Hand-over after the visit to the vehicle-wiring customer

They wire trucks, vans and boats. They need a bolt-down strip fuse, 200 A at 32 V DC, that sits beside the battery and protects the main cable against short circuits. They would take 2,000,000 a year. A blown fuse is thrown away, so our factory cost should stay under €0.25.

**Holder (fixed, ISO 8820-5 type SF30)**
- M5 studs 30 mm apart, washers 10 mm across, nuts tightened to 4.5 ± 1 Nm.
- The contact pads lie between ribs 11.5 mm apart. Between the pads is a well 18 mm long, 13.5 mm wide and 4.3 mm deep.
- Room for 46 mm of total length.
- Fitters put fuses in either face down. The rating must be readable both ways.

**Electrical**
- 150 A continuous, with at most 60 mV across the fuse when the studs are at 80 °C.
- Motor starts must not blow it. With studs at room temperature it opens in 1 to 15 s at 400 A, 0.3 to 5 s at 700 A and 0.1 to 1 s at 1,200 A.
- It must break 2,000 A with no flame or molten metal getting out, and the two ends must stay apart afterwards.

**Surroundings and handling**
- −40 to +125 °C, damp, with road salt or sea air. It must carry current and open safely over that whole range.
- Insulating material to UL 94 V-0.
- Fitters lean on fuses and pull at them: 100 N on the middle of the bolted fuse, down or up, must do no harm.

**Our side**
We are a normal electrical-components firm. We have moulding, turning, presses, wire forming, soldering, welding and automatic assembly in house. Suppliers cover plating, ceramics, rubber, die casting, coil stock, fasteners and solder products.

The designer's answer:

## What the holder and the fault currents ask for

The fuse has three opposing jobs. At 150 A it must stay cool and drop under 60 mV. At 400 A it must open within 15 s, yet at 1,200 A it must last 0.1 s. The first calls for low resistance, the second for enough resistance to get hot, the third for a thick section.

The holder sets the outside. Either face may lie down, so the body may reach at most 4.3 mm beyond the tabs on both sides. The load cases are the nut's torque, 100 N on the middle, and the heat and pressure of opening.

## A long link in a short well

A body 17 mm long leaves 0.5 mm at each end of the well. With 3 mm at each end to clamp the tabs, a straight link can be 11 mm long. The tabs add about 0.04 mΩ. The peak rise of a conductor cooled at its ends is V²/(8kρ).

| Option | Result | Verdict |
|---|---|---|
| Straight copper link, 11 long, 2 wide, 0.63 thick | 0.19 mΩ; settles near 180 °C at 400 A, so tin (232 °C) never melts | Does not open |
| The same, narrowed until the fuse has 0.26 mΩ | 0.86 mm²; opens in about 0.09 s at 1,200 A, as time goes with section squared | Too fast |
| Zinc strip | Melts at 420 °C, but creeps under a hot nut | Joint loosens |
| S-shaped copper link | 0.26 mΩ with 1.01 mm² necks | Chosen |

The S fits in 10 x 7 mm. Its legs are 2 wide (1.26 mm²) and its necks 1.6 wide (1.01 mm²). Counted along the path it is about 7.9 squares: 7.9 × 0.0172 / 0.63 = 0.22 mΩ, or 0.26 mΩ with the tabs. At 150 A on 80 °C studs the copper averages about 105 °C: 0.26 × 1.33 × 150 = 52 mV, or 7.8 W. The peak rise is 0.052² / (8 × 390 × 2.3e-8) = 38 K, so the middle runs near 118 °C.

## Opening at 400 A without melting copper

Copper melts at 1,085 °C. I estimate that 400 A on cold studs takes the middle above 800 °C, but not that far. A tin pellet closes the gap, because molten tin dissolves copper.

The pellet sits on a round pad 2.4 across, with a 0.9 hole that keys it. The pad holds π/4 × (2.4² − 0.9²) × 0.63 × 8.96 = 22 mg of copper. A 2.0 mm tin ball weighs 30 mg, enough to dissolve all of it from about 650 °C. A short circuit melts the necks directly.

## One copper piece from stud to stud

Tabs and link are one strip, 41 x 10 x 0.63, so there is no joint to heat or corrode. The tabs are as wide as the washer. The 5.7 holes leave 0.35 all round an M5 stud. The copper is half-hard, since 100 N on the body bends each tab over the 2 mm between washer and housing: 50 N × 2 / 2 = 50 Nmm, or 76 MPa against a yield of about 180.

## A closed chamber that also holds the tabs

| Housing | Why it loses or wins |
|---|---|
| Plastic moulded round the strip | Touches the link: no air for the arc, and the plastic cools it |
| Two halves with rivets | Eight million extra pieces a year against a €0.25 aim |
| Two halves, posts through the tabs, staked | No extra pieces; the posts pin the tabs too. Chosen |

The housing is 16 x 12 x 8.3. Ends 4.3 thick clamp the tabs, and a hump on each face makes room for the chamber: 10 long and 5.5 high. The link stands 0.7 from the nearest side wall and 2.4 from the flat roof and floor. After opening, up to 10 mm of air lies between the tabs.

The base has side walls that cover the strip's edges and overlap the cover's land. The gap there, 0.05 to 0.08 wide, is the only vent: it lets pressure out and is meant to hold metal back.

The link leaves each tab midway between two posts, to keep its heat away from them. Shallow bays, R2 x 0.5, lift the clamping lands off the hot roots.

The posts are oblong, 1.8 x 1.1, and staking swells them into the holes. Each then has 1.84 mm² in the strip. If the body is pulled by its cover, each end puts 50 + 50/3 = 67 N into two posts: 18 MPa. The heads sit in countersinks and rise only 0.15 above the ledge, well below the hump.

Each half has a sunk panel on one slope with the rating, "200A 32V", so it reads either way up. The letters are 1.4 tall, moulded in and raised, but stay below the panel's rim. Their sides follow the mould's pull, so they need no slide.

## Materials and processes at two million a year

| Piece | Material | Process | What it asks of the shape |
|---|---|---|---|
| Strip | Copper ETP, half-hard, tinned coil | Progressive die | One thickness; slots of 0.9 or more; rounded link corners; short stubs where the carrier webs were cut |
| Pellet | Pure tin | Bought 2.0 solder ball, reflowed | A hole to seat in |
| Base | PA4T-GF30 V0 | Injection moulding; posts staked later | 1° draft, hollow hump, straight posts, no slides |
| Cover | PA4T-GF30 V0 | Injection moulding | The same draft; core pins for the post holes |

Four-cavity tools need 500,000 shots a year for each half. Tinned coil saves plating two million loose strips, at the price of bare cut edges. PA6-GF30 V0 is cheaper, but it melts at 220 °C, and PA66 only 40 K higher. Both halves are PA4T, which melts at about 325 °C; the check shows why they need it.

## Order of assembly

1. Grip the strip by its tabs as the die parts it, and pin it on a pallet by its bolt holes.
2. Seat a fluxed tin ball in the pad and reflow it, with cold jaws on the legs so that the tin stays put.
3. Lay the base in a nest, posts up, and lower the strip over them.
4. Press the cover down until the seam shuts. Four nibs on the base's lands, 0.08 high, crush and keep a thin strip tight.
5. Stake the posts with hot air and a cold punch while the cover is held.
6. Measure resistance and pack. Blow samples from each lot.

## Check against the hand-over note

| Target | Verdict |
|---|---|
| Studs 30 apart, washers 10 | Met: holes 30 apart; washer clears the housing by 2 when centred, by 1.65 at the end of the holes' play |
| Ribs 11.5; length 46 | Met: 10.3 over the stubs; 41 |
| Well 18 x 13.5 x 4.3, either face down | Met: 16 x 12, and 3.84 beyond the tab on each side |
| Rating readable both ways | Met: moulded into a panel on each half |
| 60 mV at 150 A, studs at 80 °C | Met by calculation: 52 mV; to be measured |
| Motor starts; opening times | To be tested. Estimates: 5 to 8 s, 0.43 s and 0.12 s; the last is close to its lower limit, and if it falls below 0.1 s the necks must be wider |
| Break 2,000 A, nothing escapes, ends stay apart | To be tested |
| 4.5 ± 1 Nm | To be tested. Two posts shear at about 2 × 116 N, a couple of 0.77 Nm over 6.6 mm; friction on the pad must hold the rest |
| 100 N, down or up | Met by calculation: 76 MPa in the tabs, about 90 at the end of the holes' play, against 180; 18 MPa in the posts, against over 100 for cold PA4T-GF30. The staked heads are still to be pull-tested, hot as well |
| Carry current from −40 to +125 °C | To be tested in a cabled holder. With studs at 125 °C the tin runs near 170 °C at 150 A, but in 125 °C air the studs get hotter than that |
| Open safely from −40 to +125 °C | To be tested at both ends of the range, the hot one in a cabled holder. On 125 °C studs PA4T has 325 − 300 = 25 K to spare under the lands, but in 125 °C air the studs get hotter than that and may use it up |
| Damp and salt | To be tested: faces tinned, cut edges bare |
| V-0 | Not shown yet: the grade's UL listing must hold at the cover's lip, 0.78 thick |
| 2,000,000 a year | Served by the progressive die and four-cavity tools |
| €0.25 | Not costed; material, machine time and scrap must be added up before release. Served by tinned coil and by staking without fasteners; PA4T counts against it |

The hot housing is the main weak spot. Even on 25 °C studs I estimate 219 °C under a land at 500 A, and PA6 melts at 220 °C; on hotter studs its skin would melt there. PA66 would gain 40 K, which helps on warm studs. On 125 °C studs I expect about 300 °C under the lands, too hot for PA66 as well. Both halves are therefore a glass-filled V-0 PA4T, which melts at about 325 °C. That is only 25 K above my estimate, and in 125 °C air the studs get hotter still, so their temperature must be worked out before release. Above 150 °C the lands would melt by my estimate, and the bays must grow or both halves need a plastic that melts higher. Blow tests in a cabled holder in such air must then show that the seam and the posts hold. PA4T is dearer than PA6, which counts against the €0.25, and needs hotter moulds and staking.

design.py (build123d, millimetres) builds the pieces and their assembly, and ends with product, the parts list, where each made piece names the folder of its shop programs. Its other words: bodies: what moves as one, the first standing still; joins: how the copies of a body hold; order: each copy with the way it comes from, and how far; stands: false if it is held, hung or bolted down; mounted: what a wall, door or bench holds; set: formed after fitting; yearly: how many are made in a year; spec: the ratings, loads, sizes and flows of such a product; tools: tool points with their payload.

FILE: design.py
"""Bolt-down strip fuse, 200 A, 32 V DC. In every piece z = 0 is the middle of the strip."""
from math import cos, radians, sin, tan

from build123d import *


# Strip: the tabs bolt onto the M5 studs of an ISO 8820-5 SF30 holder
STRIP_L, STRIP_W, STRIP_T = 41, 10, 0.63
TAB_R = 1.5
BOLT_PITCH, BOLT_HOLE = 30, 5.7  # clearance for M5
STUB_X, STUB_L, STUB_H = 10.7, 3.8, 0.15  # stubs of the carrier webs

# S-shaped link, 0.26 milliohm between the bolted faces. It leaves each tab midway between the posts;
# a short circuit melts it at the necks on both sides of its round pad.
LINK_L, LINK_SPAN, LINK_R = 10, 7, 0.4
LEG_W, NECK_W, SLOT_W = 2, 1.6, 0.9
PAD_D, PAD_HOLE, PAD_ANGLE = 2.4, 0.9, 35

# Tin pellet, reflowed onto the pad: from 650 C its 30 mg dissolve all 22 mg of the pad's copper; 400 A gives over 800 C
PELLET_H = 1.2

# Housing
BODY_L, BODY_W, BODY_H = 16, 12, 8.3
HUMP_L, HUMP_H, HUMP_ANGLE, HUMP_R = 11, 2, 45, 0.3
PANEL_W, PANEL_RIM, PANEL_DEPTH = 10.9, 0.25, 0.25  # name panels
RATING, LETTER_SIZE, LETTER_H = "200A 32V", 1.9, 0.2  # raised along the mould's pull, to just below the panel's rim
PARTING_Z = 1.25  # mould parting line of each half; the cover's is also the seam
PARTING_STEP = 0.05  # lands and side walls stand back from that line
DRAFT = 1
SIDE_PLAY = 0.05  # beside the strip and the cover's land, the chamber's only vent
WALL, LIP, CHAMBER_R = 1.4, 0.8, 0.5
BAY_R, BAY_DEPTH, BAY_DRAFT = 2, 0.5, 10  # bays keep the lands off the link's hot roots
NIB_D, NIB_H, NIB_GRID = 0.6, 0.08, (14.8, 3, 2, 2)  # crushed on the base's lands as the seam shuts
MARK_D, MARK_DEPTH, MARK_Z = 0.9, 0.05, 3.2  # gate marks

# Oblong posts, staked into oval countersinks by hot air and a cold punch that stops on the ledge
POST_X, POST_Y = 6.55, 3.3  # inboard of the heads, for a full wall at the cover's ends
POST_L, POST_W, POST_LEAD, POST_DRAFT = 1.8, 1.1, 0.2, 0.5  # as moulded
STRIP_PLAY, COVER_PLAY = 0.05, 0.1  # of the post holes, until staking swells the posts into them
RECESS_L, RECESS_W = 2.6, 2.1
RECESS_DEPTH = 0.6
HEAD_X, HEAD_D, HEAD_DOME = 6.7, 2, 0.15
UNFILLED = 0.1  # depth of the recess that stays open round the head

TOP_Z = BODY_H / 2
LEDGE_Z = TOP_Z - HUMP_H
LAND_Z = STRIP_T / 2
SEAT_Z = LEDGE_Z - RECESS_DEPTH
MARK_Y = BODY_W / 2 - (MARK_Z - PARTING_Z) * tan(radians(DRAFT))
SLOPE = tan(radians(HUMP_ANGLE))
STEP_L, STEP_W = BODY_L - 2 * PARTING_STEP, BODY_W - 2 * PARTING_STEP
POST_GRID = (2 * POST_X, 2 * POST_Y, 2, 2)
POST_PLACES = [Location((x, y), turn) for x, turn in ((POST_X, 0), (-POST_X, 180)) for y in (POST_Y, -POST_Y)]

# One long edge of the strip from end to end, as (x, y, corner radius); the other is this, turned half round
EDGE_Y = STRIP_W / 2
STUB_IN, STUB_OUT = STUB_X - STUB_L / 2, STUB_X + STUB_L / 2
LEG_X, CREST_Y = LINK_L / 2 - SLOT_W, LINK_SPAN / 2
PAD_X = PAD_D / 2 / cos(radians(PAD_ANGLE))
PAD_Y = (PAD_X - NECK_W / 2) / tan(radians(PAD_ANGLE))
WINDOW = [
    (LINK_L / 2, EDGE_Y, LINK_R),
    (LINK_L / 2, LEG_W / 2, LINK_R),
    (LEG_X, LEG_W / 2, LINK_R),
    (LEG_X, CREST_Y, LEG_W),
    (-NECK_W / 2, CREST_Y, LEG_W),
    (-NECK_W / 2, PAD_Y, LINK_R),
    (-PAD_X, 0, PAD_D / 2),
    (-NECK_W / 2, -PAD_Y, LINK_R),
    (-NECK_W / 2, LEG_W - CREST_Y, LINK_R),
    (LEG_W - LEG_X, LEG_W - CREST_Y, LINK_R),
    (LEG_W - LEG_X, LEG_W / 2, LEG_W),
    (-LINK_L / 2, LEG_W / 2, LINK_R),
    (-LINK_L / 2, EDGE_Y, LINK_R),
]
EDGE = [(STRIP_L / 2, EDGE_Y, TAB_R), *WINDOW, (-STRIP_L / 2, EDGE_Y, TAB_R)]


def post_section(play=0):
    """The oblong of a post as moulded, or with play that of its hole."""
    with BuildSketch() as oblong:
        SlotOverall(POST_L + play, POST_W + play, rotation=90)
    return oblong.sketch


def dome(diameter, height):
    with BuildPart() as cap:
        with BuildSketch(Plane.XZ):
            with BuildLine():
                Polyline((0, height), (0, 0), (diameter / 2, 0))
                TangentArc((0, height), (diameter / 2, 0), tangent=(1, 0))
            make_face()
        revolve(axis=Axis.Z)
    return cap.part


def make_strip():
    corners = EDGE + [(-x, -y, r) for x, y, r in EDGE]
    with BuildPart() as strip:
        with BuildSketch() as flat:
            Polygon(*[(x, y) for x, y, _ in corners], align=None)
            for x, y, r in corners:
                fillet(flat.vertices().sort_by_distance((x, y))[0], r)
            with GridLocations(2 * STUB_X, 0, 2, 1):
                Rectangle(STUB_L, STRIP_W + 2 * STUB_H)
            with GridLocations(*POST_GRID):
                add(post_section(STRIP_PLAY), mode=Mode.SUBTRACT)
        extrude(amount=LAND_Z, both=True)
        with GridLocations(BOLT_PITCH, 0, 2, 1):
            Hole(BOLT_HOLE / 2)
        Hole(PAD_HOLE / 2)
    return strip.part


def make_pellet():
    bead = dome(PAD_D, PELLET_H)
    with BuildPart() as pellet:
        with Locations((0, 0, LAND_Z)):
            add(bead)
        Cylinder(PAD_HOLE / 2, STRIP_T)
    return pellet.part


def housing_half(land_w, chamber_w):
    """What base and cover share, hump up: ledges, hump, name panel, gate mark, land, chamber and bays."""
    with BuildPart() as chamber:
        with BuildSketch(Plane.XY.offset(LAND_Z)):
            Rectangle(LINK_L, chamber_w)
        extrude(amount=TOP_Z - WALL - LAND_Z, taper=DRAFT)
        foot = HUMP_L + 2 * LEDGE_Z / SLOPE - 2 * WALL / sin(radians(HUMP_ANGLE))
        with BuildSketch(Plane.XZ):
            Trapezoid(foot, TOP_Z, HUMP_ANGLE, align=(Align.CENTER, Align.MIN))
        extrude(amount=BODY_W, both=True, mode=Mode.INTERSECT)
        fillet(chamber.edges() - chamber.edges().group_by(Axis.Z)[0], CHAMBER_R)
        with BuildSketch(Plane.XY.offset(LAND_Z)), GridLocations(LINK_L, 0, 2, 1):
            Circle(BAY_R)
        extrude(amount=BAY_DEPTH, taper=BAY_DRAFT)

    with BuildPart() as half:
        with BuildSketch(Plane.XY.offset(PARTING_Z)):
            Rectangle(BODY_L, BODY_W)
        extrude(amount=TOP_Z - PARTING_Z, taper=DRAFT)
        with BuildSketch(Plane.XZ) as side:
            Rectangle(BODY_L, 2 * LEDGE_Z)
            with Locations((0, LEDGE_Z)):
                Trapezoid(HUMP_L, HUMP_H, HUMP_ANGLE, align=(Align.CENTER, Align.MIN))
            fillet(side.vertices().group_by(Axis.Y)[-1], HUMP_R)
        extrude(amount=BODY_W, both=True, mode=Mode.INTERSECT)

        run = HUMP_H / SLOPE - PANEL_RIM
        with BuildSketch(Plane.XZ), Locations((-HUMP_L / 2, LEDGE_Z)):
            Polygon((0, 0), (PANEL_DEPTH / SLOPE, 0), (run, run * SLOPE - PANEL_DEPTH),
                    (run, HUMP_H), (0, HUMP_H), align=None)
        extrude(amount=PANEL_W / 2, both=True, mode=Mode.SUBTRACT)
        # the letters start inside the wall, LETTER_H below the panel's floor
        letter_x = (run + PANEL_DEPTH / SLOPE) / 2 - HUMP_L / 2
        letter_z = LEDGE_Z + (run * SLOPE - PANEL_DEPTH) / 2 - LETTER_H
        with BuildSketch(Plane((letter_x, 0, letter_z), x_dir=(0, -1, 0), z_dir=(-SLOPE, 0, 1))):
            Text(RATING, LETTER_SIZE, font_style=FontStyle.BOLD)
        extrude(amount=2 * LETTER_H, dir=(0, 0, 1))
        with BuildSketch(Plane.XZ.offset(-MARK_Y)), Locations((0, MARK_Z)):
            Circle(MARK_D / 2)
        extrude(amount=MARK_DEPTH, both=True, mode=Mode.SUBTRACT)

        with BuildSketch(Plane.XY.offset(PARTING_Z)):
            Rectangle(STEP_L, land_w)
        extrude(amount=LAND_Z - PARTING_Z, taper=DRAFT)
        add(chamber.part, mode=Mode.SUBTRACT)
    return half.part


def post_seat():
    """A countersunk post hole of the cover; +x points to the nearer end."""
    with BuildPart() as seat:
        with BuildSketch(Plane.XY.offset(SEAT_Z)):
            add(post_section(COVER_PLAY))
        with BuildSketch(Plane.XY.offset(LEDGE_Z)), Locations((HEAD_X - POST_X, 0)):
            SlotOverall(RECESS_L, RECESS_W, rotation=90)
        loft(ruled=True)
        extrude(seat.faces().sort_by(Axis.Z)[0], amount=SEAT_Z - LAND_Z)
    return seat.part


def post(staked):
    """A post that fills its holes and has its domed head, or as moulded: slimmer and longer, of the same volume."""
    root, crown = Plane.XY.offset(-LAND_Z), dome(HEAD_D, HEAD_DOME)
    head = Plane((HEAD_X - POST_X, 0, LEDGE_Z))
    with BuildPart() as headed:
        with BuildSketch(root):
            add(post_section(STRIP_PLAY))
        extrude(amount=STRIP_T)
        add(post_seat())
        with BuildSketch(head):
            Circle(RECESS_L)
            Circle(HEAD_D / 2, mode=Mode.SUBTRACT)
        extrude(amount=-UNFILLED, mode=Mode.SUBTRACT)
        with Locations(head):
            add(crown)
    if staked:
        return headed.part
    length = headed.part.volume / post_section().area
    length = headed.part.volume / post_section(-length * tan(radians(POST_DRAFT))).area + POST_LEAD / 3
    with BuildPart() as straight:
        with BuildSketch(root):
            add(post_section())
        extrude(amount=length, taper=POST_DRAFT)
        chamfer(straight.edges().group_by(Axis.Z)[-1], POST_LEAD)
    return straight.part


def make_base(staked=True):
    half, stud, nib = housing_half(STEP_W, BODY_W - 2 * WALL), post(staked), dome(NIB_D, NIB_H)
    with BuildPart() as base:
        # side walls: they cover the strip's edges and the cover's land, and bear on the cover's shoulders
        with BuildSketch(Plane.XY.offset(-PARTING_Z)):
            Rectangle(STEP_L, STEP_W)
        extrude(amount=2 * PARTING_Z, taper=DRAFT)
        split(bisect_by=Plane.XY.offset(-LAND_Z))
        depth = PARTING_Z + LAND_Z
        with BuildSketch(Plane.XY.offset(PARTING_Z)):
            Rectangle(STRIP_L, STRIP_W + 2 * (SIDE_PLAY + depth * tan(radians(DRAFT))))
        extrude(amount=-depth, taper=DRAFT, mode=Mode.SUBTRACT)
        add(half, rotation=(180, 0, 0))
        with Locations(*POST_PLACES):
            add(stud)
        if not staked:
            with Locations((0, 0, -LAND_Z)), GridLocations(*NIB_GRID):
                add(nib)
    return base.part


def make_cover():
    half, seat = housing_half(STRIP_W, STRIP_W - 2 * LIP), post_seat()
    with BuildPart() as cover:
        add(half)
        with Locations(*POST_PLACES):
            add(seat, mode=Mode.SUBTRACT)
    return cover.part


if __name__ == "__main__":
    middle = Location((0, 0, TOP_Z))
    assembly = Compound(children=[
        middle * make_base(),  # Base-1
        middle * make_strip(),  # Strip-1
        middle * make_pellet(),  # Pellet-1
        middle * make_cover(),  # Cover-1
    ])

PLASTIC = "PA4T-GF30 V0"  # melts at about 325 C; PA6 and PA66 would melt under the lands
product = {
    "name": "Bolt-down strip fuse 200 A 32 V",
    "yearly": 2000000,
    "pieces": {
        "Base": {"folder": "base", "material": PLASTIC, "finish": "black plastic", "set": True},
        # pre-tinned half-hard coil (R240): the cut edges stay bare
        "Strip": {"folder": "strip", "material": "copper ETP", "finish": "tin"},
        # drawn as reflowed; it comes as a ball, which is dipped in flux and seats itself in the pad's hole
        "Pellet": {"bought": "solder preform, pure tin sphere 2.0", "material": "tin", "finish": "tin", "grams": 0.03},
        "Cover": {"folder": "cover", "material": PLASTIC, "finish": "black plastic"},
    },
    "bodies": {"fuse": ["Base-1", "Strip-1", "Pellet-1", "Cover-1"]},
    # the strip is pinned by the posts and clamped between the staked halves
    "joins": [["Pellet-1", "Strip-1", "solder"], ["Base-1", "Cover-1", "stake"]],
    "order": [
        {"group": "element", "steps": [{"put": ["Strip-1"]}, {"put": ["Pellet-1"], "from": [0, 0, 1], "travel": 5}]},
        {"put": ["Base-1"]},
        {"put": ["@element"], "from": [0, 0, 1], "travel": 8},
        {"put": ["Cover-1"], "from": [0, 0, 1], "travel": 8},
    ],
    "stands": False,
    "mounted": ["Strip-1"],  # the holder grips only its two tabs
    "spec": {
        "mates": [["Strip-1", "strip fuse 30"]],
        "swap": {"pull": [0, 0, 1], "grip": "Cover-1", "live": False, "tools": True},
        "size": [STRIP_L, BODY_W, BODY_H], "grams": 2.8,
        "volts": 32, "amps": 200, "hz": 0, "ka": 2,  # DC; at this rating for short circuits only
        "watts_lost": 14.9, "continuous": {"amps": 150, "watts_lost": 7.8},  # with the studs at 80 C
    },
}
